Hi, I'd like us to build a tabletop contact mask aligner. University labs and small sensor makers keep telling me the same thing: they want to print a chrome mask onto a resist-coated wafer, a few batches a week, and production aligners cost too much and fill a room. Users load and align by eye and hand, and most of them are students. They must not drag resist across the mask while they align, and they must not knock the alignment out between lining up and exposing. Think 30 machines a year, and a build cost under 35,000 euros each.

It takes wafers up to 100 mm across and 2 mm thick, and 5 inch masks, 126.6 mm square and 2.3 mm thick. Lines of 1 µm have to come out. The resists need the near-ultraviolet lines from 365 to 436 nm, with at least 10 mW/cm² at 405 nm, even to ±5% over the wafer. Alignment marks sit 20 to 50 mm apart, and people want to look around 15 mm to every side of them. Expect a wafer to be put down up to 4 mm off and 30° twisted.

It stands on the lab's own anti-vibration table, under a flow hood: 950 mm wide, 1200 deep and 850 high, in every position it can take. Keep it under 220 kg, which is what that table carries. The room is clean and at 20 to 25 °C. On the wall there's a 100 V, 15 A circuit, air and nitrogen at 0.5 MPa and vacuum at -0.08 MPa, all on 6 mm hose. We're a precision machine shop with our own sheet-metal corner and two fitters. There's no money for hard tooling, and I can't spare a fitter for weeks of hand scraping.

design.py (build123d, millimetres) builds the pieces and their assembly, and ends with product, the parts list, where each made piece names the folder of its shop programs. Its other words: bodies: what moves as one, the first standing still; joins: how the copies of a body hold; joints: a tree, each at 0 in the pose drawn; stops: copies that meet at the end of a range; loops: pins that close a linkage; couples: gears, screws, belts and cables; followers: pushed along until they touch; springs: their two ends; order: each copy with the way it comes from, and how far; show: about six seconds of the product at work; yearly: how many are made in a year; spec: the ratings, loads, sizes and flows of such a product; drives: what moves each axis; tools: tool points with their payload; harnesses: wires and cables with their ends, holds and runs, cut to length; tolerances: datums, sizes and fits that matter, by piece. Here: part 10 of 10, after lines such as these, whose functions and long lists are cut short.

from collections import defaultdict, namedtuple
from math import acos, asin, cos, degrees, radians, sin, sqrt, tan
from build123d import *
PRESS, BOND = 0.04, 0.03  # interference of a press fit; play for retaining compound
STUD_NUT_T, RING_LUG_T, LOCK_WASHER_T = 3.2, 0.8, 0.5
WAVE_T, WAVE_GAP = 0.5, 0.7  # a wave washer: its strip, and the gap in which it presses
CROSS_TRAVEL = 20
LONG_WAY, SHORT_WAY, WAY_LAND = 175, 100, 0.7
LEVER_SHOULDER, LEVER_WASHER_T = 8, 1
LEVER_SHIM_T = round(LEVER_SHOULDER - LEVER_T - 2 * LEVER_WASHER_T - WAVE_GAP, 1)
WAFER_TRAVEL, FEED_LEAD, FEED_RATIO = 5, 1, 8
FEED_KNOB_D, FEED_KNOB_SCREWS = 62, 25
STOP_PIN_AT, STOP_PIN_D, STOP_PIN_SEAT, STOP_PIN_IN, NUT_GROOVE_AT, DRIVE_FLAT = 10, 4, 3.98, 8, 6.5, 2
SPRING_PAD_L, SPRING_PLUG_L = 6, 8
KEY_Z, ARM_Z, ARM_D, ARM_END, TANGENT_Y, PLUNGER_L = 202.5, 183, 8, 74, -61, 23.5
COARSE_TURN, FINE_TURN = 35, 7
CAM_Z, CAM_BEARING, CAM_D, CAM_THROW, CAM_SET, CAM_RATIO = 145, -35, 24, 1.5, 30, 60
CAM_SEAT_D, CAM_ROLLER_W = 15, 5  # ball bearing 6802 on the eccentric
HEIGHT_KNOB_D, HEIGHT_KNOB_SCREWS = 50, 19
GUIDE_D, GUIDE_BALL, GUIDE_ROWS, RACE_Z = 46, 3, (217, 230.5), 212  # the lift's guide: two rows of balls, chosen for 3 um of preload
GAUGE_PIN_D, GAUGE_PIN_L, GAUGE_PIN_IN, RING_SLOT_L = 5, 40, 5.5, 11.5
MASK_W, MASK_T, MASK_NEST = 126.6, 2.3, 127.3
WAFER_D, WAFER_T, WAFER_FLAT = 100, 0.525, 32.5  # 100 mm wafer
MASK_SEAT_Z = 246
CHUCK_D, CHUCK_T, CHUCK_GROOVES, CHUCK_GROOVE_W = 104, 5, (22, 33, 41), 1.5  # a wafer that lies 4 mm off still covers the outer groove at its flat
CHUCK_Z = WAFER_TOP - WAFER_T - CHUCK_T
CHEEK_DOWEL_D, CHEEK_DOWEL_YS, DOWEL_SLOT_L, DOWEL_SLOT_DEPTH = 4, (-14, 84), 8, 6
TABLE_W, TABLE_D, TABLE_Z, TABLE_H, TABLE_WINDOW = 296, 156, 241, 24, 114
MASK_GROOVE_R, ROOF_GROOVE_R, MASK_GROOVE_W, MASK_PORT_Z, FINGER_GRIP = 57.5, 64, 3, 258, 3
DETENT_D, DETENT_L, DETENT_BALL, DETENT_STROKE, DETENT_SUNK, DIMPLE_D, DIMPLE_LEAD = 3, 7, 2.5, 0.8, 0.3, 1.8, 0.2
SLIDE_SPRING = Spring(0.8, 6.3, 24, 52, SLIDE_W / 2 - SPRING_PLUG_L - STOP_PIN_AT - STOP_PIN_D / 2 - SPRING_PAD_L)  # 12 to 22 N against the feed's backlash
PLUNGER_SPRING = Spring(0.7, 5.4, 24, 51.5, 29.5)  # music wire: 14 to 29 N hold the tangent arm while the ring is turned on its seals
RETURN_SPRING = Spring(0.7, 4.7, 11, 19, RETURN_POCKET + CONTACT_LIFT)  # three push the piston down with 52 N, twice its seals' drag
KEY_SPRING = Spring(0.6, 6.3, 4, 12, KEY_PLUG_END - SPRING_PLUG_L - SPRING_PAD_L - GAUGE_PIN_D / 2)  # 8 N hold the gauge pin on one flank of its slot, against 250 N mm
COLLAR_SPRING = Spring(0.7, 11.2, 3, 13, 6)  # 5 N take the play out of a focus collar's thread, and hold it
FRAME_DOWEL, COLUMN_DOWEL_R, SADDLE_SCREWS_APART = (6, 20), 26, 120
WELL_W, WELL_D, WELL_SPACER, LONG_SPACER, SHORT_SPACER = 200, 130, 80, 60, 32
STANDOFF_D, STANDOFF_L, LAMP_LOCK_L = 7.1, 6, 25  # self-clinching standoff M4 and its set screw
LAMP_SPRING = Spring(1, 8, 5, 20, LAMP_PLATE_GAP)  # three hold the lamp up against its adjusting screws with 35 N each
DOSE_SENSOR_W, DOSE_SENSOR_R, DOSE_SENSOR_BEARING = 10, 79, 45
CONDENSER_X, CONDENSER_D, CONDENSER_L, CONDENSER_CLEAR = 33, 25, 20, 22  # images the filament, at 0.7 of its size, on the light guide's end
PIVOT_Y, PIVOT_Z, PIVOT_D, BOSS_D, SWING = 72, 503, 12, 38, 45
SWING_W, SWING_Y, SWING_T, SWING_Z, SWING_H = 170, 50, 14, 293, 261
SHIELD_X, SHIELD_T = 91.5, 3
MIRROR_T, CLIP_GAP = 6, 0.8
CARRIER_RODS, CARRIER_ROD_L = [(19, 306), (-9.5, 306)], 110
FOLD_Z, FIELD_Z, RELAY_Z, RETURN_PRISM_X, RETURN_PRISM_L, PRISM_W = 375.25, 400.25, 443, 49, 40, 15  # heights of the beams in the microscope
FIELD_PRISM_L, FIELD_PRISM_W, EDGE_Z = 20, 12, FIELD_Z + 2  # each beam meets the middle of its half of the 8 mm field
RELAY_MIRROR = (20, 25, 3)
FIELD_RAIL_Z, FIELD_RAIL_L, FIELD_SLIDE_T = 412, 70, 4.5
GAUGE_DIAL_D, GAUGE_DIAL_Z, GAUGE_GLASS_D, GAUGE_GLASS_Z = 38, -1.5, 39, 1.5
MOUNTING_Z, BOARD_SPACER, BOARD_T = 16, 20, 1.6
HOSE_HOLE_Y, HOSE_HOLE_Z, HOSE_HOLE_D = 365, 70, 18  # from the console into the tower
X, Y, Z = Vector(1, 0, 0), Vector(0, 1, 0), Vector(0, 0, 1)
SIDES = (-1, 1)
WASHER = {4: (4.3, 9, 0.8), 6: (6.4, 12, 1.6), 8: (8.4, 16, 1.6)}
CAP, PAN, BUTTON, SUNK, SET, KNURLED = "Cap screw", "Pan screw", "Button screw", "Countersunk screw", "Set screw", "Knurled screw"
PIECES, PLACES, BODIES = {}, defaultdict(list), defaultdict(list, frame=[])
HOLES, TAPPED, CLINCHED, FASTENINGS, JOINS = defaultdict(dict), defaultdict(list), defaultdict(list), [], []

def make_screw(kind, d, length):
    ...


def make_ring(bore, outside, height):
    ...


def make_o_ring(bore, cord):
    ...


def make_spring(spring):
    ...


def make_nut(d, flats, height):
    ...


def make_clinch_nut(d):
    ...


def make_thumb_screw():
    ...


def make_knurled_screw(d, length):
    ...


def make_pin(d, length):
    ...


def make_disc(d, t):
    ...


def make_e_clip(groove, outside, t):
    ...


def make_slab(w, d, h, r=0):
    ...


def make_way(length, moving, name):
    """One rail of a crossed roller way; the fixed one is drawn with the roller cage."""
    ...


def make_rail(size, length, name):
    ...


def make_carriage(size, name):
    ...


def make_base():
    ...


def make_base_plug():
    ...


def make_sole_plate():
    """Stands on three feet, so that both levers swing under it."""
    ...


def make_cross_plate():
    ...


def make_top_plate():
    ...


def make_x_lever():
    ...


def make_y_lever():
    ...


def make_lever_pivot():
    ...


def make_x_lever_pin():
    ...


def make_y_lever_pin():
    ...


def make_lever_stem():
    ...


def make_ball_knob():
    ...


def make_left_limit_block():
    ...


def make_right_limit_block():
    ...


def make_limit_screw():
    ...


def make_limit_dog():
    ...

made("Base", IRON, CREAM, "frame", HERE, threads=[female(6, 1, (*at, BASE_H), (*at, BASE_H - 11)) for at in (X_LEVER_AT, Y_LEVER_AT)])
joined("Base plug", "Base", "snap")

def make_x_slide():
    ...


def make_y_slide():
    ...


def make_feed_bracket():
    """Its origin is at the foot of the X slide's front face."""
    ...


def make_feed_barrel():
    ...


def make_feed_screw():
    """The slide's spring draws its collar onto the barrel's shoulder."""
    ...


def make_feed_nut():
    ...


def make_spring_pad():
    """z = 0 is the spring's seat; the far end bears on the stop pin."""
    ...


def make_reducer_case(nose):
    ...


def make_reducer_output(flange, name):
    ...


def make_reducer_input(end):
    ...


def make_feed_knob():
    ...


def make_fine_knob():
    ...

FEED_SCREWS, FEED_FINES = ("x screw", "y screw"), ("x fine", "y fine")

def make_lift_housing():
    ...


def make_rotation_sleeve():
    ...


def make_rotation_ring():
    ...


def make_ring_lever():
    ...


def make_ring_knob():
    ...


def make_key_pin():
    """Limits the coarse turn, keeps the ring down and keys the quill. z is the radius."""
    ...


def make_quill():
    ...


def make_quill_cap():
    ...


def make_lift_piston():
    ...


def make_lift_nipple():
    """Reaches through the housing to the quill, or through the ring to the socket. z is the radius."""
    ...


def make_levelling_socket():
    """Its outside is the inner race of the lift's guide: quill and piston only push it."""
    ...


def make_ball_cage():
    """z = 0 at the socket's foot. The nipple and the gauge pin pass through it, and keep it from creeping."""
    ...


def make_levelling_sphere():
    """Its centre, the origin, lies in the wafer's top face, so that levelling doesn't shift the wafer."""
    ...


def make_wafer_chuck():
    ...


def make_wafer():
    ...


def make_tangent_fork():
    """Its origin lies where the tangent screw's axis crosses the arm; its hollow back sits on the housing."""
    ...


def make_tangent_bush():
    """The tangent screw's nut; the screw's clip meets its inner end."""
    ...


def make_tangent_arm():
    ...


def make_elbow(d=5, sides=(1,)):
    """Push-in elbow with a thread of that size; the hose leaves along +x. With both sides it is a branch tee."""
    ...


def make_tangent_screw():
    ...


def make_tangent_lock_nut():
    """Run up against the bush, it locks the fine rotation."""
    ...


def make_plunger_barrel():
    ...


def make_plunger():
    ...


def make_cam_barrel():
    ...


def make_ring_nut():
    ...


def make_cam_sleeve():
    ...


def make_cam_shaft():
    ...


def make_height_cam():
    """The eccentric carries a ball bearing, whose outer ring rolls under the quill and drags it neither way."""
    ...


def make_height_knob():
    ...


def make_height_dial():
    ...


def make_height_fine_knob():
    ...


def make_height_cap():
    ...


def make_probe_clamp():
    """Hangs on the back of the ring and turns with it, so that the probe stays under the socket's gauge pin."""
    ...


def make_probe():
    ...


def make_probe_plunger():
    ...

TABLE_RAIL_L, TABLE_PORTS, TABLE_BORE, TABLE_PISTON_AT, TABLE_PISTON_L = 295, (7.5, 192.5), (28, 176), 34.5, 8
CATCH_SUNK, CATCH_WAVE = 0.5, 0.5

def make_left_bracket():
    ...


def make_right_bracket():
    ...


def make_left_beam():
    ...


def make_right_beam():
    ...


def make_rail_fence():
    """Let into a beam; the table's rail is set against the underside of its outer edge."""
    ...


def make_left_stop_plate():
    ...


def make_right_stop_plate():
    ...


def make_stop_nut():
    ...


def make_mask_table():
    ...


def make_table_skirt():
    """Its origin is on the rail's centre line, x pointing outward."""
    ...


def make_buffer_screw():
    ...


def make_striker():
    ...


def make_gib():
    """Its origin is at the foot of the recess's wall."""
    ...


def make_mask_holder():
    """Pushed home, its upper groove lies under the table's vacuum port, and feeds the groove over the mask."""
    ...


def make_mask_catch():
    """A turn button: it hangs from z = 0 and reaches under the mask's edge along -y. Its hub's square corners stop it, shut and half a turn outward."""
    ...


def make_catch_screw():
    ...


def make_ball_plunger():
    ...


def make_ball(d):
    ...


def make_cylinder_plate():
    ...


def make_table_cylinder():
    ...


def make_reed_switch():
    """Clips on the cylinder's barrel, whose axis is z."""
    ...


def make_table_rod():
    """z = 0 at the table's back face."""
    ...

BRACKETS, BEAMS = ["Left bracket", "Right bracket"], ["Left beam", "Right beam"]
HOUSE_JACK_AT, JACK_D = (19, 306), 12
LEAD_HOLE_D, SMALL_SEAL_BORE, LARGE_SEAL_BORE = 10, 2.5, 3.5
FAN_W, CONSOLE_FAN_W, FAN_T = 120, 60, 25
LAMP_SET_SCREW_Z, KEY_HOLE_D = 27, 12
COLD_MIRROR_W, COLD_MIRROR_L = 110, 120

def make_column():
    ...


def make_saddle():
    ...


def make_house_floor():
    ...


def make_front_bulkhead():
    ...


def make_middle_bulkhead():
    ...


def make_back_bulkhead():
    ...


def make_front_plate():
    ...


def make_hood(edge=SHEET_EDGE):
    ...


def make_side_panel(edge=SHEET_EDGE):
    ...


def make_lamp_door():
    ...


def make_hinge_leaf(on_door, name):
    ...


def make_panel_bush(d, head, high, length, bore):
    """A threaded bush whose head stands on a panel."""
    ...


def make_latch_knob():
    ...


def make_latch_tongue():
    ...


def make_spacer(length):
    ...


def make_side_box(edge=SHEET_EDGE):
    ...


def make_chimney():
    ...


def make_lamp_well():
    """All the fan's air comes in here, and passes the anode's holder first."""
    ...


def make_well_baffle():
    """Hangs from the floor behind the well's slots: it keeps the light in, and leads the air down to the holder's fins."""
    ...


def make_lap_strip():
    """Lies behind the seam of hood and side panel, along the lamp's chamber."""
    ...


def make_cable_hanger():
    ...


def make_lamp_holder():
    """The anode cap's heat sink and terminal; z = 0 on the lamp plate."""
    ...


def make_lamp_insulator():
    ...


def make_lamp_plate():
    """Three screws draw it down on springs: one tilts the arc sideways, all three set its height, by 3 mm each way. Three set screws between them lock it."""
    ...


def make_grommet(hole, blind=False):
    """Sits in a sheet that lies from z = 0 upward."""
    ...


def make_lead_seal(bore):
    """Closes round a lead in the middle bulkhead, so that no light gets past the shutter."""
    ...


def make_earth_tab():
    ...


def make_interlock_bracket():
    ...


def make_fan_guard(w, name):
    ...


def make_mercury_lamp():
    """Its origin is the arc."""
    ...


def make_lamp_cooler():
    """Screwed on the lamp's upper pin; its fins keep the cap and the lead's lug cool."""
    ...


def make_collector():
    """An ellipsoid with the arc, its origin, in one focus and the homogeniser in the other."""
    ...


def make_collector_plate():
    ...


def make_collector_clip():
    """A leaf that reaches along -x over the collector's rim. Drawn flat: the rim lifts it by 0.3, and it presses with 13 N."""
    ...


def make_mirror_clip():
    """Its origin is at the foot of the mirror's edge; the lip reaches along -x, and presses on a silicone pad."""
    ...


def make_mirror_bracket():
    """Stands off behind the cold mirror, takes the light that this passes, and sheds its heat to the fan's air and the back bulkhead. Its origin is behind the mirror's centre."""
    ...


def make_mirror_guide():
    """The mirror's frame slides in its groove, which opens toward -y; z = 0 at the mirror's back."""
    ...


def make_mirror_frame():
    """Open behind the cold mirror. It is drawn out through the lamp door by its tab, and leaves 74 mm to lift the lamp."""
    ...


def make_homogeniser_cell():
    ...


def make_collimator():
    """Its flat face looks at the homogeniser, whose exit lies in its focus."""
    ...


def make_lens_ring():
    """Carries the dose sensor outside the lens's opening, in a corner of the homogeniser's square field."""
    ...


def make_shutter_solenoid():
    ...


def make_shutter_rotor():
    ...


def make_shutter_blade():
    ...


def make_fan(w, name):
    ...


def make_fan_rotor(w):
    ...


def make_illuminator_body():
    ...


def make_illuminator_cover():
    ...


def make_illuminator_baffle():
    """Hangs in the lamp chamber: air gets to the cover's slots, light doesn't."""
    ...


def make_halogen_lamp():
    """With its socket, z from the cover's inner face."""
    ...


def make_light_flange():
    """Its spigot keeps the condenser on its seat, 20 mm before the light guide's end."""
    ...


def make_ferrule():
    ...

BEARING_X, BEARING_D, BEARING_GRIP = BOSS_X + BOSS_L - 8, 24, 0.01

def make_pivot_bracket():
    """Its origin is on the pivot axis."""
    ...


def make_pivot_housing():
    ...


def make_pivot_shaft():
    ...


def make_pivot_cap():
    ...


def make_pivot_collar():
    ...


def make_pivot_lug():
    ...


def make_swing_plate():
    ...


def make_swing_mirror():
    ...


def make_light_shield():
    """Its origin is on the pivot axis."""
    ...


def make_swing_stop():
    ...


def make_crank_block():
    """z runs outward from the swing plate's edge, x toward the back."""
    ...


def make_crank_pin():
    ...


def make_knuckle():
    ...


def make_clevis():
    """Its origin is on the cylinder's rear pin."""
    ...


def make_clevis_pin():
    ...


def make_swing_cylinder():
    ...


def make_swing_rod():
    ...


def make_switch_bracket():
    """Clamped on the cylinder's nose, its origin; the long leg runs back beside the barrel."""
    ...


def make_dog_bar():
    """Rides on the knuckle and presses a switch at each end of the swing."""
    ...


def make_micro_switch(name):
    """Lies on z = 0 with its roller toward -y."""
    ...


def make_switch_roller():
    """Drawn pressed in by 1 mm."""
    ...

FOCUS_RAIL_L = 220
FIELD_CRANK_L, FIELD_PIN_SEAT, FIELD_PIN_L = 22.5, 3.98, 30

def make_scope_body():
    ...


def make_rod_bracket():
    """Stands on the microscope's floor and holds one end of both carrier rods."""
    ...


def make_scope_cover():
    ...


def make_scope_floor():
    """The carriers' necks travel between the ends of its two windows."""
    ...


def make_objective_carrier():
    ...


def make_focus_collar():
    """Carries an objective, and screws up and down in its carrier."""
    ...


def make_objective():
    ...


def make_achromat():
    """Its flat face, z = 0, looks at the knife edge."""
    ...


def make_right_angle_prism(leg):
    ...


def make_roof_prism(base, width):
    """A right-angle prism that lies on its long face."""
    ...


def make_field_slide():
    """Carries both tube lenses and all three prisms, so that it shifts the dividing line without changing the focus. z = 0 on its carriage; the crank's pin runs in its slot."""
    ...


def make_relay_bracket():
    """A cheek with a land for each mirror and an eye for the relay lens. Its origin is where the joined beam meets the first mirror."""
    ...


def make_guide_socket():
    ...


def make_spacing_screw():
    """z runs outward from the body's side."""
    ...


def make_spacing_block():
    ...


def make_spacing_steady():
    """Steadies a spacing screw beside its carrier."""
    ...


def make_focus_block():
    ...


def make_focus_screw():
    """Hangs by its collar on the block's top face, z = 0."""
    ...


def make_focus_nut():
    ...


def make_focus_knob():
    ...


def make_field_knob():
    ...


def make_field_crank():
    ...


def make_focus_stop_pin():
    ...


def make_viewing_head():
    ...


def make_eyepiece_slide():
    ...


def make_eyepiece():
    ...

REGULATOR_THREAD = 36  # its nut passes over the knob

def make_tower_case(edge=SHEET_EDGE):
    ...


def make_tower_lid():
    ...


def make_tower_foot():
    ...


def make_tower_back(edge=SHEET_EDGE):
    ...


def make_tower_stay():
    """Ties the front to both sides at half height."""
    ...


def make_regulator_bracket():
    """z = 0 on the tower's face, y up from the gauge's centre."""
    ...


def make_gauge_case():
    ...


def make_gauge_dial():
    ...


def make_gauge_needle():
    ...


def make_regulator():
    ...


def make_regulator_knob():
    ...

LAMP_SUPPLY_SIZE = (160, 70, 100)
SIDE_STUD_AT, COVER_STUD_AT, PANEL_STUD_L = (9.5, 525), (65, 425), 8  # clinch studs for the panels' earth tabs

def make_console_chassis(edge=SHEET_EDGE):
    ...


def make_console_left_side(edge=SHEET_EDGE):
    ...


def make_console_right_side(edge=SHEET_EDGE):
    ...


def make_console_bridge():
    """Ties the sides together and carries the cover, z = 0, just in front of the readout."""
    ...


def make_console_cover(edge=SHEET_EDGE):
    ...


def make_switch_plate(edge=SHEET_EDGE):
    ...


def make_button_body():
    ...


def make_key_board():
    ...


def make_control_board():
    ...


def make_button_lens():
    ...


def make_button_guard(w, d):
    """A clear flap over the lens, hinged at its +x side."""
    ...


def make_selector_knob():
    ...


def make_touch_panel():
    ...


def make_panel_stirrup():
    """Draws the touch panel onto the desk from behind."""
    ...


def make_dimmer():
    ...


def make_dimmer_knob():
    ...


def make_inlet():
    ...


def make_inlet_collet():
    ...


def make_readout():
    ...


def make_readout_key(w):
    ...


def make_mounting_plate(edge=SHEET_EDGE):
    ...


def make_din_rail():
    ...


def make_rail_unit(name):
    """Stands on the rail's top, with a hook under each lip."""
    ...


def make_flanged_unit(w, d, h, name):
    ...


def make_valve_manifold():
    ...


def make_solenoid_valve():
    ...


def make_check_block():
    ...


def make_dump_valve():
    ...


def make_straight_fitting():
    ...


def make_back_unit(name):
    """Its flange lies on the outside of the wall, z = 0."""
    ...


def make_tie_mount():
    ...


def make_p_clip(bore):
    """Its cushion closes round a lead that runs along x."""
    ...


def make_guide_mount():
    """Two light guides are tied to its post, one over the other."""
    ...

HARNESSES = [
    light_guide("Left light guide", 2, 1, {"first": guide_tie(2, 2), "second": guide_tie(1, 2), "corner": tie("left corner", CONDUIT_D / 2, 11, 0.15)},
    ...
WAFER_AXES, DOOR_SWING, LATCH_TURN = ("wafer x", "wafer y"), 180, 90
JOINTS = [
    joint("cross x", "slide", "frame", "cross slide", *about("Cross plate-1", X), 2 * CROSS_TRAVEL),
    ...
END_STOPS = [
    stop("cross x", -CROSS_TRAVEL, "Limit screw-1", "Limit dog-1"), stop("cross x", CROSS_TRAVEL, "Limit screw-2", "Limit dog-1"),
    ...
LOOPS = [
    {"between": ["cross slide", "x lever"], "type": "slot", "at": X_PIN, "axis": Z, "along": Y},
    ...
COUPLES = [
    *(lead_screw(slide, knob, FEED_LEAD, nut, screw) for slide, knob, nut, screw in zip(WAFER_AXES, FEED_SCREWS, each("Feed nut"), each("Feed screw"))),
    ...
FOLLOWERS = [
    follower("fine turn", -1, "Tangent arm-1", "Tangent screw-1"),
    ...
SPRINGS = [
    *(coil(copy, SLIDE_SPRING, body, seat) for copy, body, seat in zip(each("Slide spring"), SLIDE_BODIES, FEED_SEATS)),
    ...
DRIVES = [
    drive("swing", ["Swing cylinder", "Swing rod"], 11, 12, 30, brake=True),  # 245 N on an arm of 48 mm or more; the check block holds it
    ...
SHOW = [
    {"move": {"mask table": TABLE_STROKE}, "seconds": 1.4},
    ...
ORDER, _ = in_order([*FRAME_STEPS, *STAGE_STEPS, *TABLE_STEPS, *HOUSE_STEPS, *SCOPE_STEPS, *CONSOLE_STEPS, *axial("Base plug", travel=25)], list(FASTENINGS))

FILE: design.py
def copies(name, piece):
    return [place * piece for place in PLACES[name]]


if __name__ == "__main__":
    assembly = Compound(children=[
        *copies("Base", make_base()),  # Base
        *copies("Base plug", make_base_plug()),  # Base plug
        *copies("Sole plate", make_sole_plate()),  # Sole plate
        *copies("Cross plate", make_cross_plate()),  # Cross plate
        *copies("Top plate", make_top_plate()),  # Top plate
        *copies("Frame dowel", make_pin(*FRAME_DOWEL)),  # Frame dowel
        *copies("Fixed rail 175", make_way(LONG_WAY, False, "Fixed rail 175")),  # Fixed rail 175
        *copies("Moving rail 175", make_way(LONG_WAY, True, "Moving rail 175")),  # Moving rail 175
        *copies("X lever", make_x_lever()),  # X lever
        *copies("Y lever", make_y_lever()),  # Y lever
        *copies("Lever stem", make_lever_stem()),  # Lever stem
        *copies("Ball knob", make_ball_knob()),  # Ball knob
        *copies("Lever pivot", make_lever_pivot()),  # Lever pivot
        *copies("Lever washer", make_ring(8, 18, LEVER_WASHER_T)),  # Lever washer
        *copies("Wave washer M8", make_ring(8.4, 16, WAVE_T)),  # Wave washer M8
        *copies("Lever shim", make_ring(8, 14, LEVER_SHIM_T)),  # Lever shim
        *copies("X lever pin", make_x_lever_pin()),  # X lever pin
        *copies("Y lever pin", make_y_lever_pin()),  # Y lever pin
        *copies("Left limit block", make_left_limit_block()),  # Left limit block
        *copies("Right limit block", make_right_limit_block()),  # Right limit block
        *copies("Limit screw", make_limit_screw()),  # Limit screw
        *copies("Limit nut", make_nut(6, 10, 5.2)),  # Limit nut
        *copies("Limit dog", make_limit_dog()),  # Limit dog
        *copies("X slide", make_x_slide()),  # X slide
        *copies("Y slide", make_y_slide()),  # Y slide
        *copies("Fixed rail 100", make_way(SHORT_WAY, False, "Fixed rail 100")),  # Fixed rail 100
        *copies("Moving rail 100", make_way(SHORT_WAY, True, "Moving rail 100")),  # Moving rail 100
        *copies("Slide stop pin", make_pin(STOP_PIN_D, 20)),  # Slide stop pin
        *copies("Spring pad", make_spring_pad()),  # Spring pad
        *copies("Slide spring", make_spring(SLIDE_SPRING)),  # Slide spring
        *copies("Spring plug", make_screw(SET, 8, SPRING_PLUG_L)),  # Spring plug
        *copies("Feed bracket", make_feed_bracket()),  # Feed bracket
        *copies("Feed barrel", make_feed_barrel()),  # Feed barrel
        *copies("Feed screw", make_feed_screw()),  # Feed screw
        *copies("Feed nut", make_feed_nut()),  # Feed nut
        *copies("Feed reducer case", make_reducer_case(16)),  # Feed reducer case
        *copies("Feed reducer output", make_reducer_output(2 * FEED_KNOB_SCREWS + 6, "Feed reducer output")),  # Feed reducer output
        *copies("Feed reducer input", make_reducer_input(62)),  # Feed reducer input
        *copies("Feed knob", make_feed_knob()),  # Feed knob
        *copies("Fine knob", make_fine_knob()),  # Fine knob
        *copies("Lift housing", make_lift_housing()),  # Lift housing
        *copies("Rotation sleeve", make_rotation_sleeve()),  # Rotation sleeve
        *copies("Rotation ring", make_rotation_ring()),  # Rotation ring
        *copies("Ring lever", make_ring_lever()),  # Ring lever
        *copies("Ring knob", make_ring_knob()),  # Ring knob
        *copies("Key pin", make_key_pin()),  # Key pin
        *copies("Quill", make_quill()),  # Quill
        *copies("Quill cap", make_quill_cap()),  # Quill cap
        *copies("Lift piston", make_lift_piston()),  # Lift piston
        *copies("Return spring", make_spring(RETURN_SPRING)),  # Return spring
        *copies("Piston seal", make_o_ring(32.5, 2)),  # Piston seal
        *copies("Skirt seal", make_o_ring(55.5, 1.5)),  # Skirt seal
        *copies("Levelling socket", make_levelling_socket()),  # Levelling socket
        *copies("Ball cage", make_ball_cage()),  # Ball cage
        *copies("Guide ball", make_ball(GUIDE_BALL)),  # Guide ball
        *copies("Gauge pin", make_pin(GAUGE_PIN_D - BOND, GAUGE_PIN_L)),  # Gauge pin
        *copies("Key spring", make_spring(KEY_SPRING)),  # Key spring
        *copies("Lift nipple", make_lift_nipple()),  # Lift nipple
        *copies("Levelling sphere", make_levelling_sphere()),  # Levelling sphere
        *copies("Wafer chuck", make_wafer_chuck()),  # Wafer chuck
        *copies("Wafer", make_wafer()),  # Wafer
        *copies("Tangent fork", make_tangent_fork()),  # Tangent fork
        *copies("Tangent bush", make_tangent_bush()),  # Tangent bush
        *copies("Tangent arm", make_tangent_arm()),  # Tangent arm
        *copies("Hose elbow", make_elbow()),  # Hose elbow
        *copies("Contact throttle", make_elbow()),  # Contact throttle
        *copies("Tangent screw", make_tangent_screw()),  # Tangent screw
        *copies("E-clip 3.2", make_e_clip(3.2, 7, 0.6)),  # E-clip 3.2
        *copies("Tangent lock nut", make_tangent_lock_nut()),  # Tangent lock nut
        *copies("Plunger barrel", make_plunger_barrel()),  # Plunger barrel
        *copies("Plunger", make_plunger()),  # Plunger
        *copies("Plunger spring", make_spring(PLUNGER_SPRING)),  # Plunger spring
        *copies("Cam barrel", make_cam_barrel()),  # Cam barrel
        *copies("Ring nut", make_ring_nut()),  # Ring nut
        *copies("Cam sleeve", make_cam_sleeve()),  # Cam sleeve
        *copies("Cam bush", make_ring(8, 12 + PRESS, 12)),  # Cam bush
        *copies("Cam shaft", make_cam_shaft()),  # Cam shaft
        *copies("Height cam", make_height_cam()),  # Height cam
        *copies("Cam bearing inner", make_ring(CAM_SEAT_D, 18.3, CAM_ROLLER_W)),  # Cam bearing inner
        *copies("Cam bearing outer", make_ring(18.5, CAM_D, CAM_ROLLER_W)),  # Cam bearing outer
        *copies("Height reducer case", make_reducer_case(18)),  # Height reducer case
        *copies("Height reducer output", make_reducer_output(2 * HEIGHT_KNOB_SCREWS + 6, "Height reducer output")),  # Height reducer output
        *copies("Height reducer input", make_reducer_input(76)),  # Height reducer input
        *copies("Height knob", make_height_knob()),  # Height knob
        *copies("Height fine knob", make_height_fine_knob()),  # Height fine knob
        *copies("Height dial", make_height_dial()),  # Height dial
        *copies("Height cap", make_height_cap()),  # Height cap
        *copies("Probe clamp", make_probe_clamp()),  # Probe clamp
        *copies("Probe", make_probe()),  # Probe
        *copies("Probe plunger", make_probe_plunger()),  # Probe plunger
        *copies("Left bracket", make_left_bracket()),  # Left bracket
        *copies("Right bracket", make_right_bracket()),  # Right bracket
        *copies("Left beam", make_left_beam()),  # Left beam
        *copies("Right beam", make_right_beam()),  # Right beam
        *copies("Bracket dowel", make_pin(CHEEK_DOWEL_D, 10)),  # Bracket dowel
        *copies("Beam dowel", make_pin(5, 20)),  # Beam dowel
        *copies("Rail fence", make_rail_fence()),  # Rail fence
        *copies("Table rail", make_rail(12, TABLE_RAIL_L, "Table rail")),  # Table rail
        *copies("Table carriage", make_carriage(12, "Table carriage")),  # Table carriage
        *copies("Mask table", make_mask_table()),  # Mask table
        *copies("Table skirt", make_table_skirt()),  # Table skirt
        *copies("Buffer screw", make_buffer_screw()),  # Buffer screw
        *copies("Buffer pad", make_disc(9, 2)),  # Buffer pad
        *copies("Left stop plate", make_left_stop_plate()),  # Left stop plate
        *copies("Right stop plate", make_right_stop_plate()),  # Right stop plate
        *copies("Stop screw", make_screw(SET, 6, 16)),  # Stop screw
        *copies("Stop nut", make_stop_nut()),  # Stop nut
        *copies("Striker", make_striker()),  # Striker
        *copies("Gib", make_gib()),  # Gib
        *copies("Ball plunger", make_ball_plunger()),  # Ball plunger
        *copies("Detent ball", make_ball(DETENT_BALL)),  # Detent ball
        *copies("Mask elbow", make_elbow(3)),  # Mask elbow
        *copies("Mask holder", make_mask_holder()),  # Mask holder
        *copies("Mask", make_slab(MASK_W, MASK_W, MASK_T)),  # Mask
        *copies("Mask catch", make_mask_catch()),  # Mask catch
        *copies("Catch wave washer", make_ring(4.1, 7, CATCH_WAVE)),  # Catch wave washer
        *copies("Catch screw", make_catch_screw()),  # Catch screw
        *copies("Cylinder plate", make_cylinder_plate()),  # Cylinder plate
        *copies("Table cylinder", make_table_cylinder()),  # Table cylinder
        *copies("Cylinder throttle", make_elbow()),  # Cylinder throttle
        *copies("Table rod", make_table_rod()),  # Table rod
        *copies("Thin nut M5", make_nut(5, 8, 2.5)),  # Thin nut M5
        *copies("Table sensor", make_reed_switch()),  # Table sensor
        *copies("Column", make_column()),  # Column
        *copies("Saddle", make_saddle()),  # Saddle
        *copies("House floor", make_house_floor()),  # House floor
        *copies("Hood", make_hood()),  # Hood
        *copies("Lap strip", make_lap_strip()),  # Lap strip
        *copies("Side panel", make_side_panel()),  # Side panel
        *copies("Front bulkhead", make_front_bulkhead()),  # Front bulkhead
        *copies("Middle bulkhead", make_middle_bulkhead()),  # Middle bulkhead
        *copies("Back bulkhead", make_back_bulkhead()),  # Back bulkhead
        *copies("Toothed washer M6", make_ring(6.4, 11, LOCK_WASHER_T)),  # Toothed washer M6
        *copies("Toothed washer", make_ring(4.3, 8, LOCK_WASHER_T)),  # Toothed washer
        *copies("Front plate", make_front_plate()),  # Front plate
        *copies("Cable hanger", make_cable_hanger()),  # Cable hanger
        *copies("Side box", make_side_box()),  # Side box
        *copies("Chimney", make_chimney()),  # Chimney
        *copies("Lamp well", make_lamp_well()),  # Lamp well
        *copies("Well baffle", make_well_baffle()),  # Well baffle
        *copies("Collector plate", make_collector_plate()),  # Collector plate
        *copies("Long spacer", make_spacer(LONG_SPACER)),  # Long spacer
        *copies("Short spacer", make_spacer(SHORT_SPACER)),  # Short spacer
        *copies("Well spacer", make_spacer(WELL_SPACER)),  # Well spacer
        *copies("Lamp holder", make_lamp_holder()),  # Lamp holder
        *copies("Lamp insulator", make_lamp_insulator()),  # Lamp insulator
        *copies("Mercury lamp", make_mercury_lamp()),  # Mercury lamp
        *copies("Collector", make_collector()),  # Collector
        *copies("Lamp plate", make_lamp_plate()),  # Lamp plate
        *copies("Lamp lock standoff", make_ring(4, STANDOFF_D, STANDOFF_L)),  # Lamp lock standoff
        *copies("Lamp spring", make_spring(LAMP_SPRING)),  # Lamp spring
        *copies("Lamp cooler", make_lamp_cooler()),  # Lamp cooler
        *copies("Igniter", make_flanged_unit(90, 60, 45, "Igniter")),  # Igniter
        *copies("Clinch nut M4", make_clinch_nut(4)),  # Clinch nut M4
        *copies("Grommet", make_grommet(12)),  # Grommet
        *copies("Key hole plug", make_grommet(KEY_HOLE_D, blind=True)),  # Key hole plug
        *copies("Small lead seal", make_lead_seal(SMALL_SEAL_BORE)),  # Small lead seal
        *copies("Large lead seal", make_lead_seal(LARGE_SEAL_BORE)),  # Large lead seal
        *copies("Interlock bracket", make_interlock_bracket()),  # Interlock bracket
        *copies("Door switch", make_micro_switch("Door switch")),  # Door switch
        *copies("Switch roller", make_switch_roller()),  # Switch roller
        *copies("Clinch nut M3", make_clinch_nut(3)),  # Clinch nut M3
        *copies("Thermostat", make_flanged_unit(16, 16, 12, "Thermostat")),  # Thermostat
        *copies("Earth tab", make_earth_tab()),  # Earth tab
        *copies("Collector clip", make_collector_clip()),  # Collector clip
        *copies("Mirror bracket", make_mirror_bracket()),  # Mirror bracket
        *copies("Mirror guide", make_mirror_guide()),  # Mirror guide
        *copies("Mirror frame", make_mirror_frame()),  # Mirror frame
        *copies("Knurled screw M4x8", make_knurled_screw(4, 8)),  # Knurled screw M4x8
        *copies("Cold mirror", make_slab(COLD_MIRROR_W, COLD_MIRROR_L, MIRROR_T)),  # Cold mirror
        *copies("Mirror clip", make_mirror_clip()),  # Mirror clip
        *copies("Mirror pad", make_slab(3, 10, 1)),  # Mirror pad
        *copies("Homogeniser cell", make_homogeniser_cell()),  # Homogeniser cell
        *copies("Homogeniser", make_disc(32, 20)),  # Homogeniser
        *copies("Collimator", make_collimator()),  # Collimator
        *copies("Lens ring", make_lens_ring()),  # Lens ring
        *copies("Dose sensor", make_flanged_unit(DOSE_SENSOR_W, DOSE_SENSOR_W, DOSE_SENSOR_W, "Dose sensor")),  # Dose sensor
        *copies("Shutter solenoid", make_shutter_solenoid()),  # Shutter solenoid
        *copies("Shutter rotor", make_shutter_rotor()),  # Shutter rotor
        *copies("Shutter blade", make_shutter_blade()),  # Shutter blade
        *copies("Fan", make_fan(FAN_W, "Fan")),  # Fan
        *copies("Fan rotor", make_fan_rotor(FAN_W)),  # Fan rotor
        *copies("Fan guard", make_fan_guard(FAN_W, "Fan guard")),  # Fan guard
        *copies("Lamp door", make_lamp_door()),  # Lamp door
        *copies("Hinge fixed leaf", make_hinge_leaf(False, "Hinge fixed leaf")),  # Hinge fixed leaf
        *copies("Hinge door leaf", make_hinge_leaf(True, "Hinge door leaf")),  # Hinge door leaf
        *copies("Latch body", make_panel_bush(16, 22, 3, 12, 8)),  # Latch body
        *copies("Latch knob", make_latch_knob()),  # Latch knob
        *copies("Latch tongue", make_latch_tongue()),  # Latch tongue
        *copies("Arc window", make_panel_bush(16, 22, 4, 8, 0)),  # Arc window
        *copies("Door nut", make_nut(16, 19, 3)),  # Door nut
        *copies("Illuminator body", make_illuminator_body()),  # Illuminator body
        *copies("Illuminator cover", make_illuminator_cover()),  # Illuminator cover
        *copies("Illuminator baffle", make_illuminator_baffle()),  # Illuminator baffle
        *copies("Light flange", make_light_flange()),  # Light flange
        *copies("Condenser", make_disc(CONDENSER_D, CONDENSER_L)),  # Condenser
        *copies("Halogen lamp", make_halogen_lamp()),  # Halogen lamp
        *copies("Pivot bracket", make_pivot_bracket()),  # Pivot bracket
        *copies("Pivot housing", make_pivot_housing()),  # Pivot housing
        *copies("Pivot bearing outer", make_ring(16, BEARING_D, 6)),  # Pivot bearing outer
        *copies("Pivot bearing inner", make_ring(PIVOT_D, 15.8, 6)),  # Pivot bearing inner
        *copies("Pivot shaft", make_pivot_shaft()),  # Pivot shaft
        *copies("Pivot cap", make_pivot_cap()),  # Pivot cap
        *copies("Pivot collar", make_pivot_collar()),  # Pivot collar
        *copies("Swing plate", make_swing_plate()),  # Swing plate
        *copies("Pivot lug", make_pivot_lug()),  # Pivot lug
        *copies("Light shield", make_light_shield()),  # Light shield
        *copies("Shield spacer", make_ring(4.5, 8, SHIELD_X - SWING_W / 2)),  # Shield spacer
        *copies("Swing stop", make_swing_stop()),  # Swing stop
        *copies("Swing mirror", make_swing_mirror()),  # Swing mirror
        *copies("Crank block", make_crank_block()),  # Crank block
        *copies("Crank pin", make_crank_pin()),  # Crank pin
        *copies("Crank clip", make_e_clip(8, 16, 1)),  # Crank clip
        *copies("Knuckle", make_knuckle()),  # Knuckle
        *copies("Clevis", make_clevis()),  # Clevis
        *copies("Clevis pin", make_clevis_pin()),  # Clevis pin
        *copies("E-clip 6", make_e_clip(6, 12, 0.7)),  # E-clip 6
        *copies("Swing cylinder", make_swing_cylinder()),  # Swing cylinder
        *copies("Swing rod", make_swing_rod()),  # Swing rod
        *copies("Swing rod nut", make_nut(10, 16, 5)),  # Swing rod nut
        *copies("Nose nut", make_nut(22, 30, 8)),  # Nose nut
        *copies("Switch bracket", make_switch_bracket()),  # Switch bracket
        *copies("Dog bar", make_dog_bar()),  # Dog bar
        *copies("Swing switch", make_micro_switch("Swing switch")),  # Swing switch
        *copies("Scope body", make_scope_body()),  # Scope body
        *copies("Scope cover", make_scope_cover()),  # Scope cover
        *copies("Scope floor", make_scope_floor()),  # Scope floor
        *copies("Focus rail", make_rail(15, FOCUS_RAIL_L, "Focus rail")),  # Focus rail
        *copies("Focus carriage", make_carriage(15, "Focus carriage")),  # Focus carriage
        *copies("Focus stop pin", make_focus_stop_pin()),  # Focus stop pin
        *copies("Focus block", make_focus_block()),  # Focus block
        *copies("Focus screw", make_focus_screw()),  # Focus screw
        *copies("Focus nut", make_focus_nut()),  # Focus nut
        *copies("Focus knob", make_focus_knob()),  # Focus knob
        *copies("Objective carrier", make_objective_carrier()),  # Objective carrier
        *copies("Rod bracket", make_rod_bracket()),  # Rod bracket
        *copies("Carrier rod", make_pin(6 - BOND, CARRIER_ROD_L)),  # Carrier rod
        *copies("Objective", make_objective()),  # Objective
        *copies("Focus collar", make_focus_collar()),  # Focus collar
        *copies("Collar spring", make_spring(COLLAR_SPRING)),  # Collar spring
        *copies("Beam splitter", make_slab(12.5, 12.5, 12.5)),  # Beam splitter
        *copies("Fold prism", make_right_angle_prism(12.5)),  # Fold prism
        *copies("Guide socket", make_guide_socket()),  # Guide socket
        *copies("Lamp ferrule", make_ferrule()),  # Lamp ferrule
        *copies("Scope ferrule", make_ferrule()),  # Scope ferrule
        *copies("Thumb screw", make_thumb_screw()),  # Thumb screw
        *copies("Spacing screw", make_spacing_screw()),  # Spacing screw
        *copies("Spacing block", make_spacing_block()),  # Spacing block
        *copies("Spacing steady", make_spacing_steady()),  # Spacing steady
        *copies("Field bush", make_panel_bush(10, 18, 8, 8, 5)),  # Field bush
        *copies("Panel nut M10", make_nut(10, 14, 3)),  # Panel nut M10
        *copies("Field knob", make_field_knob()),  # Field knob
        *copies("Field wave washer", make_ring(5.3, 10, 0.5)),  # Field wave washer
        *copies("Field crank", make_field_crank()),  # Field crank
        *copies("Field crank pin", make_pin(4, FIELD_PIN_L)),  # Field crank pin
        *copies("Achromat", make_achromat()),  # Achromat
        *copies("Return prism", make_roof_prism(RETURN_PRISM_L, PRISM_W)),  # Return prism
        *copies("Field rail", make_rail(12, FIELD_RAIL_L, "Field rail")),  # Field rail
        *copies("Field carriage", make_carriage(12, "Field carriage")),  # Field carriage
        *copies("Field slide", make_field_slide()),  # Field slide
        *copies("Relay bracket", make_relay_bracket()),  # Relay bracket
        *copies("Relay mirror", make_slab(*RELAY_MIRROR)),  # Relay mirror
        *copies("Field prism", make_roof_prism(FIELD_PRISM_L, FIELD_PRISM_W)),  # Field prism
        *copies("Viewing head", make_viewing_head()),  # Viewing head
        *copies("Eyepiece slide", make_eyepiece_slide()),  # Eyepiece slide
        *copies("Port cap", make_disc(28, 3)),  # Port cap
        *copies("Eyepiece", make_eyepiece()),  # Eyepiece
        *copies("Eye lens", make_disc(19, 2)),  # Eye lens
        *copies("Tower case", make_tower_case()),  # Tower case
        *copies("Tower foot", make_tower_foot()),  # Tower foot
        *copies("Tower lid", make_tower_lid()),  # Tower lid
        *copies("Tower back", make_tower_back()),  # Tower back
        *copies("Tower stay", make_tower_stay()),  # Tower stay
        *copies("Regulator bracket", make_regulator_bracket()),  # Regulator bracket
        *copies("Clinch nut M5", make_clinch_nut(5)),  # Clinch nut M5
        *copies("Low-pressure gauge case", make_gauge_case()),  # Low-pressure gauge case
        *copies("Low-pressure gauge dial", make_gauge_dial()),  # Low-pressure gauge dial
        *copies("Low-pressure gauge needle", make_gauge_needle()),  # Low-pressure gauge needle
        *copies("Low-pressure gauge glass", make_disc(GAUGE_GLASS_D, 1)),  # Low-pressure gauge glass
        *copies("Low-pressure regulator", make_regulator()),  # Low-pressure regulator
        *copies("Low-pressure regulator knob", make_regulator_knob()),  # Low-pressure regulator knob
        *copies("Gauge case", make_gauge_case()),  # Gauge case
        *copies("Gauge dial", make_gauge_dial()),  # Gauge dial
        *copies("Gauge needle", make_gauge_needle()),  # Gauge needle
        *copies("Gauge glass", make_disc(GAUGE_GLASS_D, 1)),  # Gauge glass
        *copies("Regulator", make_regulator()),  # Regulator
        *copies("Regulator knob", make_regulator_knob()),  # Regulator knob
        *copies("Regulator nut", make_nut(REGULATOR_THREAD, 41, 6)),  # Regulator nut
        *copies("Tower tee", make_elbow(sides=SIDES)),  # Tower tee
        *copies("Console chassis", make_console_chassis()),  # Console chassis
        *copies("Console cover", make_console_cover()),  # Console cover
        *copies("Console bridge", make_console_bridge()),  # Console bridge
        *copies("Console left side", make_console_left_side()),  # Console left side
        *copies("Console right side", make_console_right_side()),  # Console right side
        *copies("Switch plate", make_switch_plate()),  # Switch plate
        *copies("Button body", make_button_body()),  # Button body
        *copies("White lens", make_button_lens()),  # White lens
        *copies("Power lens", make_button_lens()),  # Power lens
        *copies("Stop lens", make_button_lens()),  # Stop lens
        *copies("Selector knob", make_selector_knob()),  # Selector knob
        *copies("Button guard", make_button_guard(24, 18)),  # Button guard
        *copies("Wide guard", make_button_guard(18, 24)),  # Wide guard
        *copies("Button nut", make_ring(16, 20, 4)),  # Button nut
        *copies("Key board", make_key_board()),  # Key board
        *copies("Touch panel", make_touch_panel()),  # Touch panel
        *copies("Touch screen", make_slab(113, 39, 0.6)),  # Touch screen
        *copies("Panel stirrup", make_panel_stirrup()),  # Panel stirrup
        *copies("Dimmer", make_dimmer()),  # Dimmer
        *copies("Dimmer shaft", make_pin(6, 25)),  # Dimmer shaft
        *copies("Dimmer nut", make_nut(9, 12, 2)),  # Dimmer nut
        *copies("Dimmer knob", make_dimmer_knob()),  # Dimmer knob
        *copies("Dimmer cap", make_disc(15, 0.8)),  # Dimmer cap
        *copies("Inlet", make_inlet()),  # Inlet
        *copies("Inlet collet", make_inlet_collet()),  # Inlet collet
        *copies("Inlet nut", make_nut(14, 17, 4)),  # Inlet nut
        *copies("Readout", make_readout()),  # Readout
        *copies("Readout screen", make_slab(97, 55, 1)),  # Readout screen
        *copies("Readout key", make_readout_key(13.5)),  # Readout key
        *copies("Readout enter key", make_readout_key(29.5)),  # Readout enter key
        *copies("Readout soft key", make_readout_key(13.5)),  # Readout soft key
        *copies("Readout lamp", make_disc(3.5, 1)),  # Readout lamp
        *copies("Mounting plate", make_mounting_plate()),  # Mounting plate
        *copies("DIN rail", make_din_rail()),  # DIN rail
        *copies("Contactor", make_rail_unit("Contactor")),  # Contactor
        *copies("Halogen supply", make_rail_unit("Halogen supply")),  # Halogen supply
        *copies("Control supply", make_rail_unit("Control supply")),  # Control supply
        *copies("Controller", make_rail_unit("Controller")),  # Controller
        *copies("Lamp supply", make_flanged_unit(*LAMP_SUPPLY_SIZE, "Lamp supply")),  # Lamp supply
        *copies("Control board", make_control_board()),  # Control board
        *copies("Board spacer", make_spacer(BOARD_SPACER)),  # Board spacer
        *copies("Mains inlet", make_back_unit("Mains inlet")),  # Mains inlet
        *copies("Breaker", make_back_unit("Breaker")),  # Breaker
        *copies("Readout outlet", make_back_unit("Readout outlet")),  # Readout outlet
        *copies("Console fan", make_fan(CONSOLE_FAN_W, "Console fan")),  # Console fan
        *copies("Console fan rotor", make_fan_rotor(CONSOLE_FAN_W)),  # Console fan rotor
        *copies("Console fan guard", make_fan_guard(CONSOLE_FAN_W, "Console fan guard")),  # Console fan guard
        *copies("Fuse holder", make_panel_bush(12, 15, 10, 30, 0)),  # Fuse holder
        *copies("Earth stud", make_screw(PAN, 4, 12)),  # Earth stud
        *copies("Nut M4", make_nut(4, 7, STUD_NUT_T)),  # Nut M4
        *copies("Panel stud", make_disc(4, PANEL_STUD_L)),  # Panel stud
        *copies("Valve manifold", make_valve_manifold()),  # Valve manifold
        *copies("Check block", make_check_block()),  # Check block
        *copies("Solenoid valve", make_solenoid_valve()),  # Solenoid valve
        *copies("Dump valve", make_dump_valve()),  # Dump valve
        *copies("Manifold fitting", make_straight_fitting()),  # Manifold fitting
        *copies("Vacuum plug", make_screw(SET, 6, 5)),  # Vacuum plug
        *copies("Hose grommet", make_grommet(HOSE_HOLE_D)),  # Hose grommet
        *copies("Hose union", make_panel_bush(12, 14, 12, 14, 4)),  # Hose union
        *copies("Panel nut M12", make_nut(12, 14, 3)),  # Panel nut M12
        *copies("Console power socket", make_panel_bush(16, 20, 12, 10, 0)),  # Console power socket
        *copies("Console socket", make_panel_bush(16, 20, 12, 10, 0)),  # Console socket
        *copies("Table socket", make_panel_bush(16, 20, 12, 10, 0)),  # Table socket
        *copies("Swing socket", make_panel_bush(16, 20, 12, 10, 0)),  # Swing socket
        *copies("Socket nut", make_nut(16, 19, 3)),  # Socket nut
        *copies("House power socket", make_panel_bush(16, 20, 12, 13, 0)),  # House power socket
        *copies("House socket", make_panel_bush(16, 20, 12, 13, 0)),  # House socket
        *copies("Dose jack", make_panel_bush(JACK_D, 15, 12, 13, 0)),  # Dose jack
        *copies("Small P-clip", make_p_clip(SMALL_SEAL_BORE)),  # Small P-clip
        *copies("Large P-clip", make_p_clip(LARGE_SEAL_BORE)),  # Large P-clip
        *copies("Tie mount", make_tie_mount()),  # Tie mount
        *copies("Guide mount", make_guide_mount()),  # Guide mount
        *copies("Button screw M4x16", make_screw(BUTTON, 4, 16)),  # Button screw M4x16

        *copies("Button screw M5x8", make_screw(BUTTON, 5, 8)),  # Button screw M5x8
        *copies("Cap screw M2x6", make_screw(CAP, 2, 6)),  # Cap screw M2x6
        *copies("Cap screw M2x16", make_screw(CAP, 2, 16)),  # Cap screw M2x16
        *copies("Cap screw M2x25", make_screw(CAP, 2, 25)),  # Cap screw M2x25
        *copies("Cap screw M2.5x5", make_screw(CAP, 2.5, 5)),  # Cap screw M2.5x5
        *copies("Cap screw M3x8", make_screw(CAP, 3, 8)),  # Cap screw M3x8
        *copies("Cap screw M3x10", make_screw(CAP, 3, 10)),  # Cap screw M3x10
        *copies("Cap screw M3x14", make_screw(CAP, 3, 14)),  # Cap screw M3x14
        *copies("Cap screw M3x20", make_screw(CAP, 3, 20)),  # Cap screw M3x20
        *copies("Cap screw M3x30", make_screw(CAP, 3, 30)),  # Cap screw M3x30
        *copies("Cap screw M4x10", make_screw(CAP, 4, 10)),  # Cap screw M4x10
        *copies("Cap screw M4x12", make_screw(CAP, 4, 12)),  # Cap screw M4x12
        *copies("Cap screw M4x14", make_screw(CAP, 4, 14)),  # Cap screw M4x14
        *copies("Cap screw M4x25", make_screw(CAP, 4, 25)),  # Cap screw M4x25
        *copies("Cap screw M4x35", make_screw(CAP, 4, 35)),  # Cap screw M4x35
        *copies("Cap screw M4x45", make_screw(CAP, 4, 45)),  # Cap screw M4x45
        *copies("Cap screw M5x12", make_screw(CAP, 5, 12)),  # Cap screw M5x12
        *copies("Cap screw M5x25", make_screw(CAP, 5, 25)),  # Cap screw M5x25
        *copies("Cap screw M6x20", make_screw(CAP, 6, 20)),  # Cap screw M6x20
        *copies("Cap screw M6x25", make_screw(CAP, 6, 25)),  # Cap screw M6x25
        *copies("Cap screw M6x35", make_screw(CAP, 6, 35)),  # Cap screw M6x35
        *copies("Cap screw M8x25", make_screw(CAP, 8, 25)),  # Cap screw M8x25
        *copies("Cap screw M10x45", make_screw(CAP, 10, 45)),  # Cap screw M10x45
        *copies("Countersunk screw M3x6", make_screw(SUNK, 3, 6)),  # Countersunk screw M3x6
        *copies("Countersunk screw M3x8", make_screw(SUNK, 3, 8)),  # Countersunk screw M3x8
        *copies("Countersunk screw M4x12", make_screw(SUNK, 4, 12)),  # Countersunk screw M4x12
        *copies("Pan screw M3x6", make_screw(PAN, 3, 6)),  # Pan screw M3x6
        *copies("Pan screw M3x8", make_screw(PAN, 3, 8)),  # Pan screw M3x8
        *copies("Pan screw M4x6", make_screw(PAN, 4, 6)),  # Pan screw M4x6
        *copies("Pan screw M4x8", make_screw(PAN, 4, 8)),  # Pan screw M4x8
        *copies("Set screw M3x3", make_screw(SET, 3, 3)),  # Set screw M3x3
        *copies("Set screw M4x5", make_screw(SET, 4, 5)),  # Set screw M4x5
        *copies("Set screw M4x10", make_screw(SET, 4, 10)),  # Set screw M4x10
        *copies("Set screw M4x16", make_screw(SET, 4, 16)),  # Set screw M4x16
        *copies("Set screw M4x25", make_screw(SET, 4, 25)),  # Set screw M4x25
        *copies("Washer M4", make_ring(*WASHER[4])),  # Washer M4
        *copies("Washer M6", make_ring(*WASHER[6])),  # Washer M6
        *copies("Washer M8", make_ring(*WASHER[8])),  # Washer M8
    ])

product = {
    "name": "Tabletop contact mask aligner",
    "yearly": 30,
    "pieces": PIECES,
    "bodies": BODIES,
    "joins": JOINS,
    "joints": JOINTS,
    "stops": END_STOPS,
    "loops": LOOPS,
    "couples": COUPLES,
    "followers": FOLLOWERS,
    "springs": SPRINGS,
    "drives": DRIVES,
    "tools": [{"on": "Wafer chuck-1", "at": [0, 0, CHUCK_Z + CHUCK_T], "payload_kg": 0.1}],  # a 100 mm substrate, 2 thick
    "harnesses": HARNESSES,
    "order": ORDER,
    "show": SHOW,
    "tolerances": {"together": [["Sole plate", "Base"], *zip(BEAMS, BRACKETS), ["Saddle", "Column"], ["House floor", "Saddle"]]},
    "spec": {
        "grams": 180000,
        "volts": 100, "watts": 800, "wafer": WAFER_D, "bar": 5, "range_c": [20, 25],
        "wetted": ["Wafer chuck-1", "Mask holder-1"], "meets": ["N2", "isopropanol"],
        "work": [
            *({"drive": knob, "by": "finger", "out": axis, "travel": 2 * WAFER_TRAVEL} for knob, axis in zip(FEED_SCREWS, WAFER_AXES)),
            *({"drive": f"{axis} lever", "by": "hand", "out": f"cross {axis}", "travel": 2 * CROSS_TRAVEL} for axis in "xy"),
            {"drive": "tangent screw", "by": "finger", "out": "fine turn", "travel": 2 * FINE_TURN},
            {"drive": "height knob", "by": "hand", "out": "height", "travel": 2 * CAM_THROW},
        ],
        "flows": [
            {"of": "nitrogen", "bar": 1, "in": [0, 10 - ARM_END, ARM_Z], "out": [0, 0, CHUCK_Z + CHUCK_T - 1.5], "bore": 1},
            {"of": "vacuum", "in": [MASK_GROOVE_R, 0, MASK_SEAT_Z + 0.5], "out": [0, TABLE_D / 2 - 10, MASK_PORT_Z], "bore": 0.8},
        ],
        "mates": [["Wafer chuck-1", "wafer chuck 100", [0, 0, CHUCK_Z + CHUCK_T], Z], ["Mask holder-1", f"mask nest {MASK_W}", [0, 0, MASK_SEAT_Z], -Z]],
    },
}
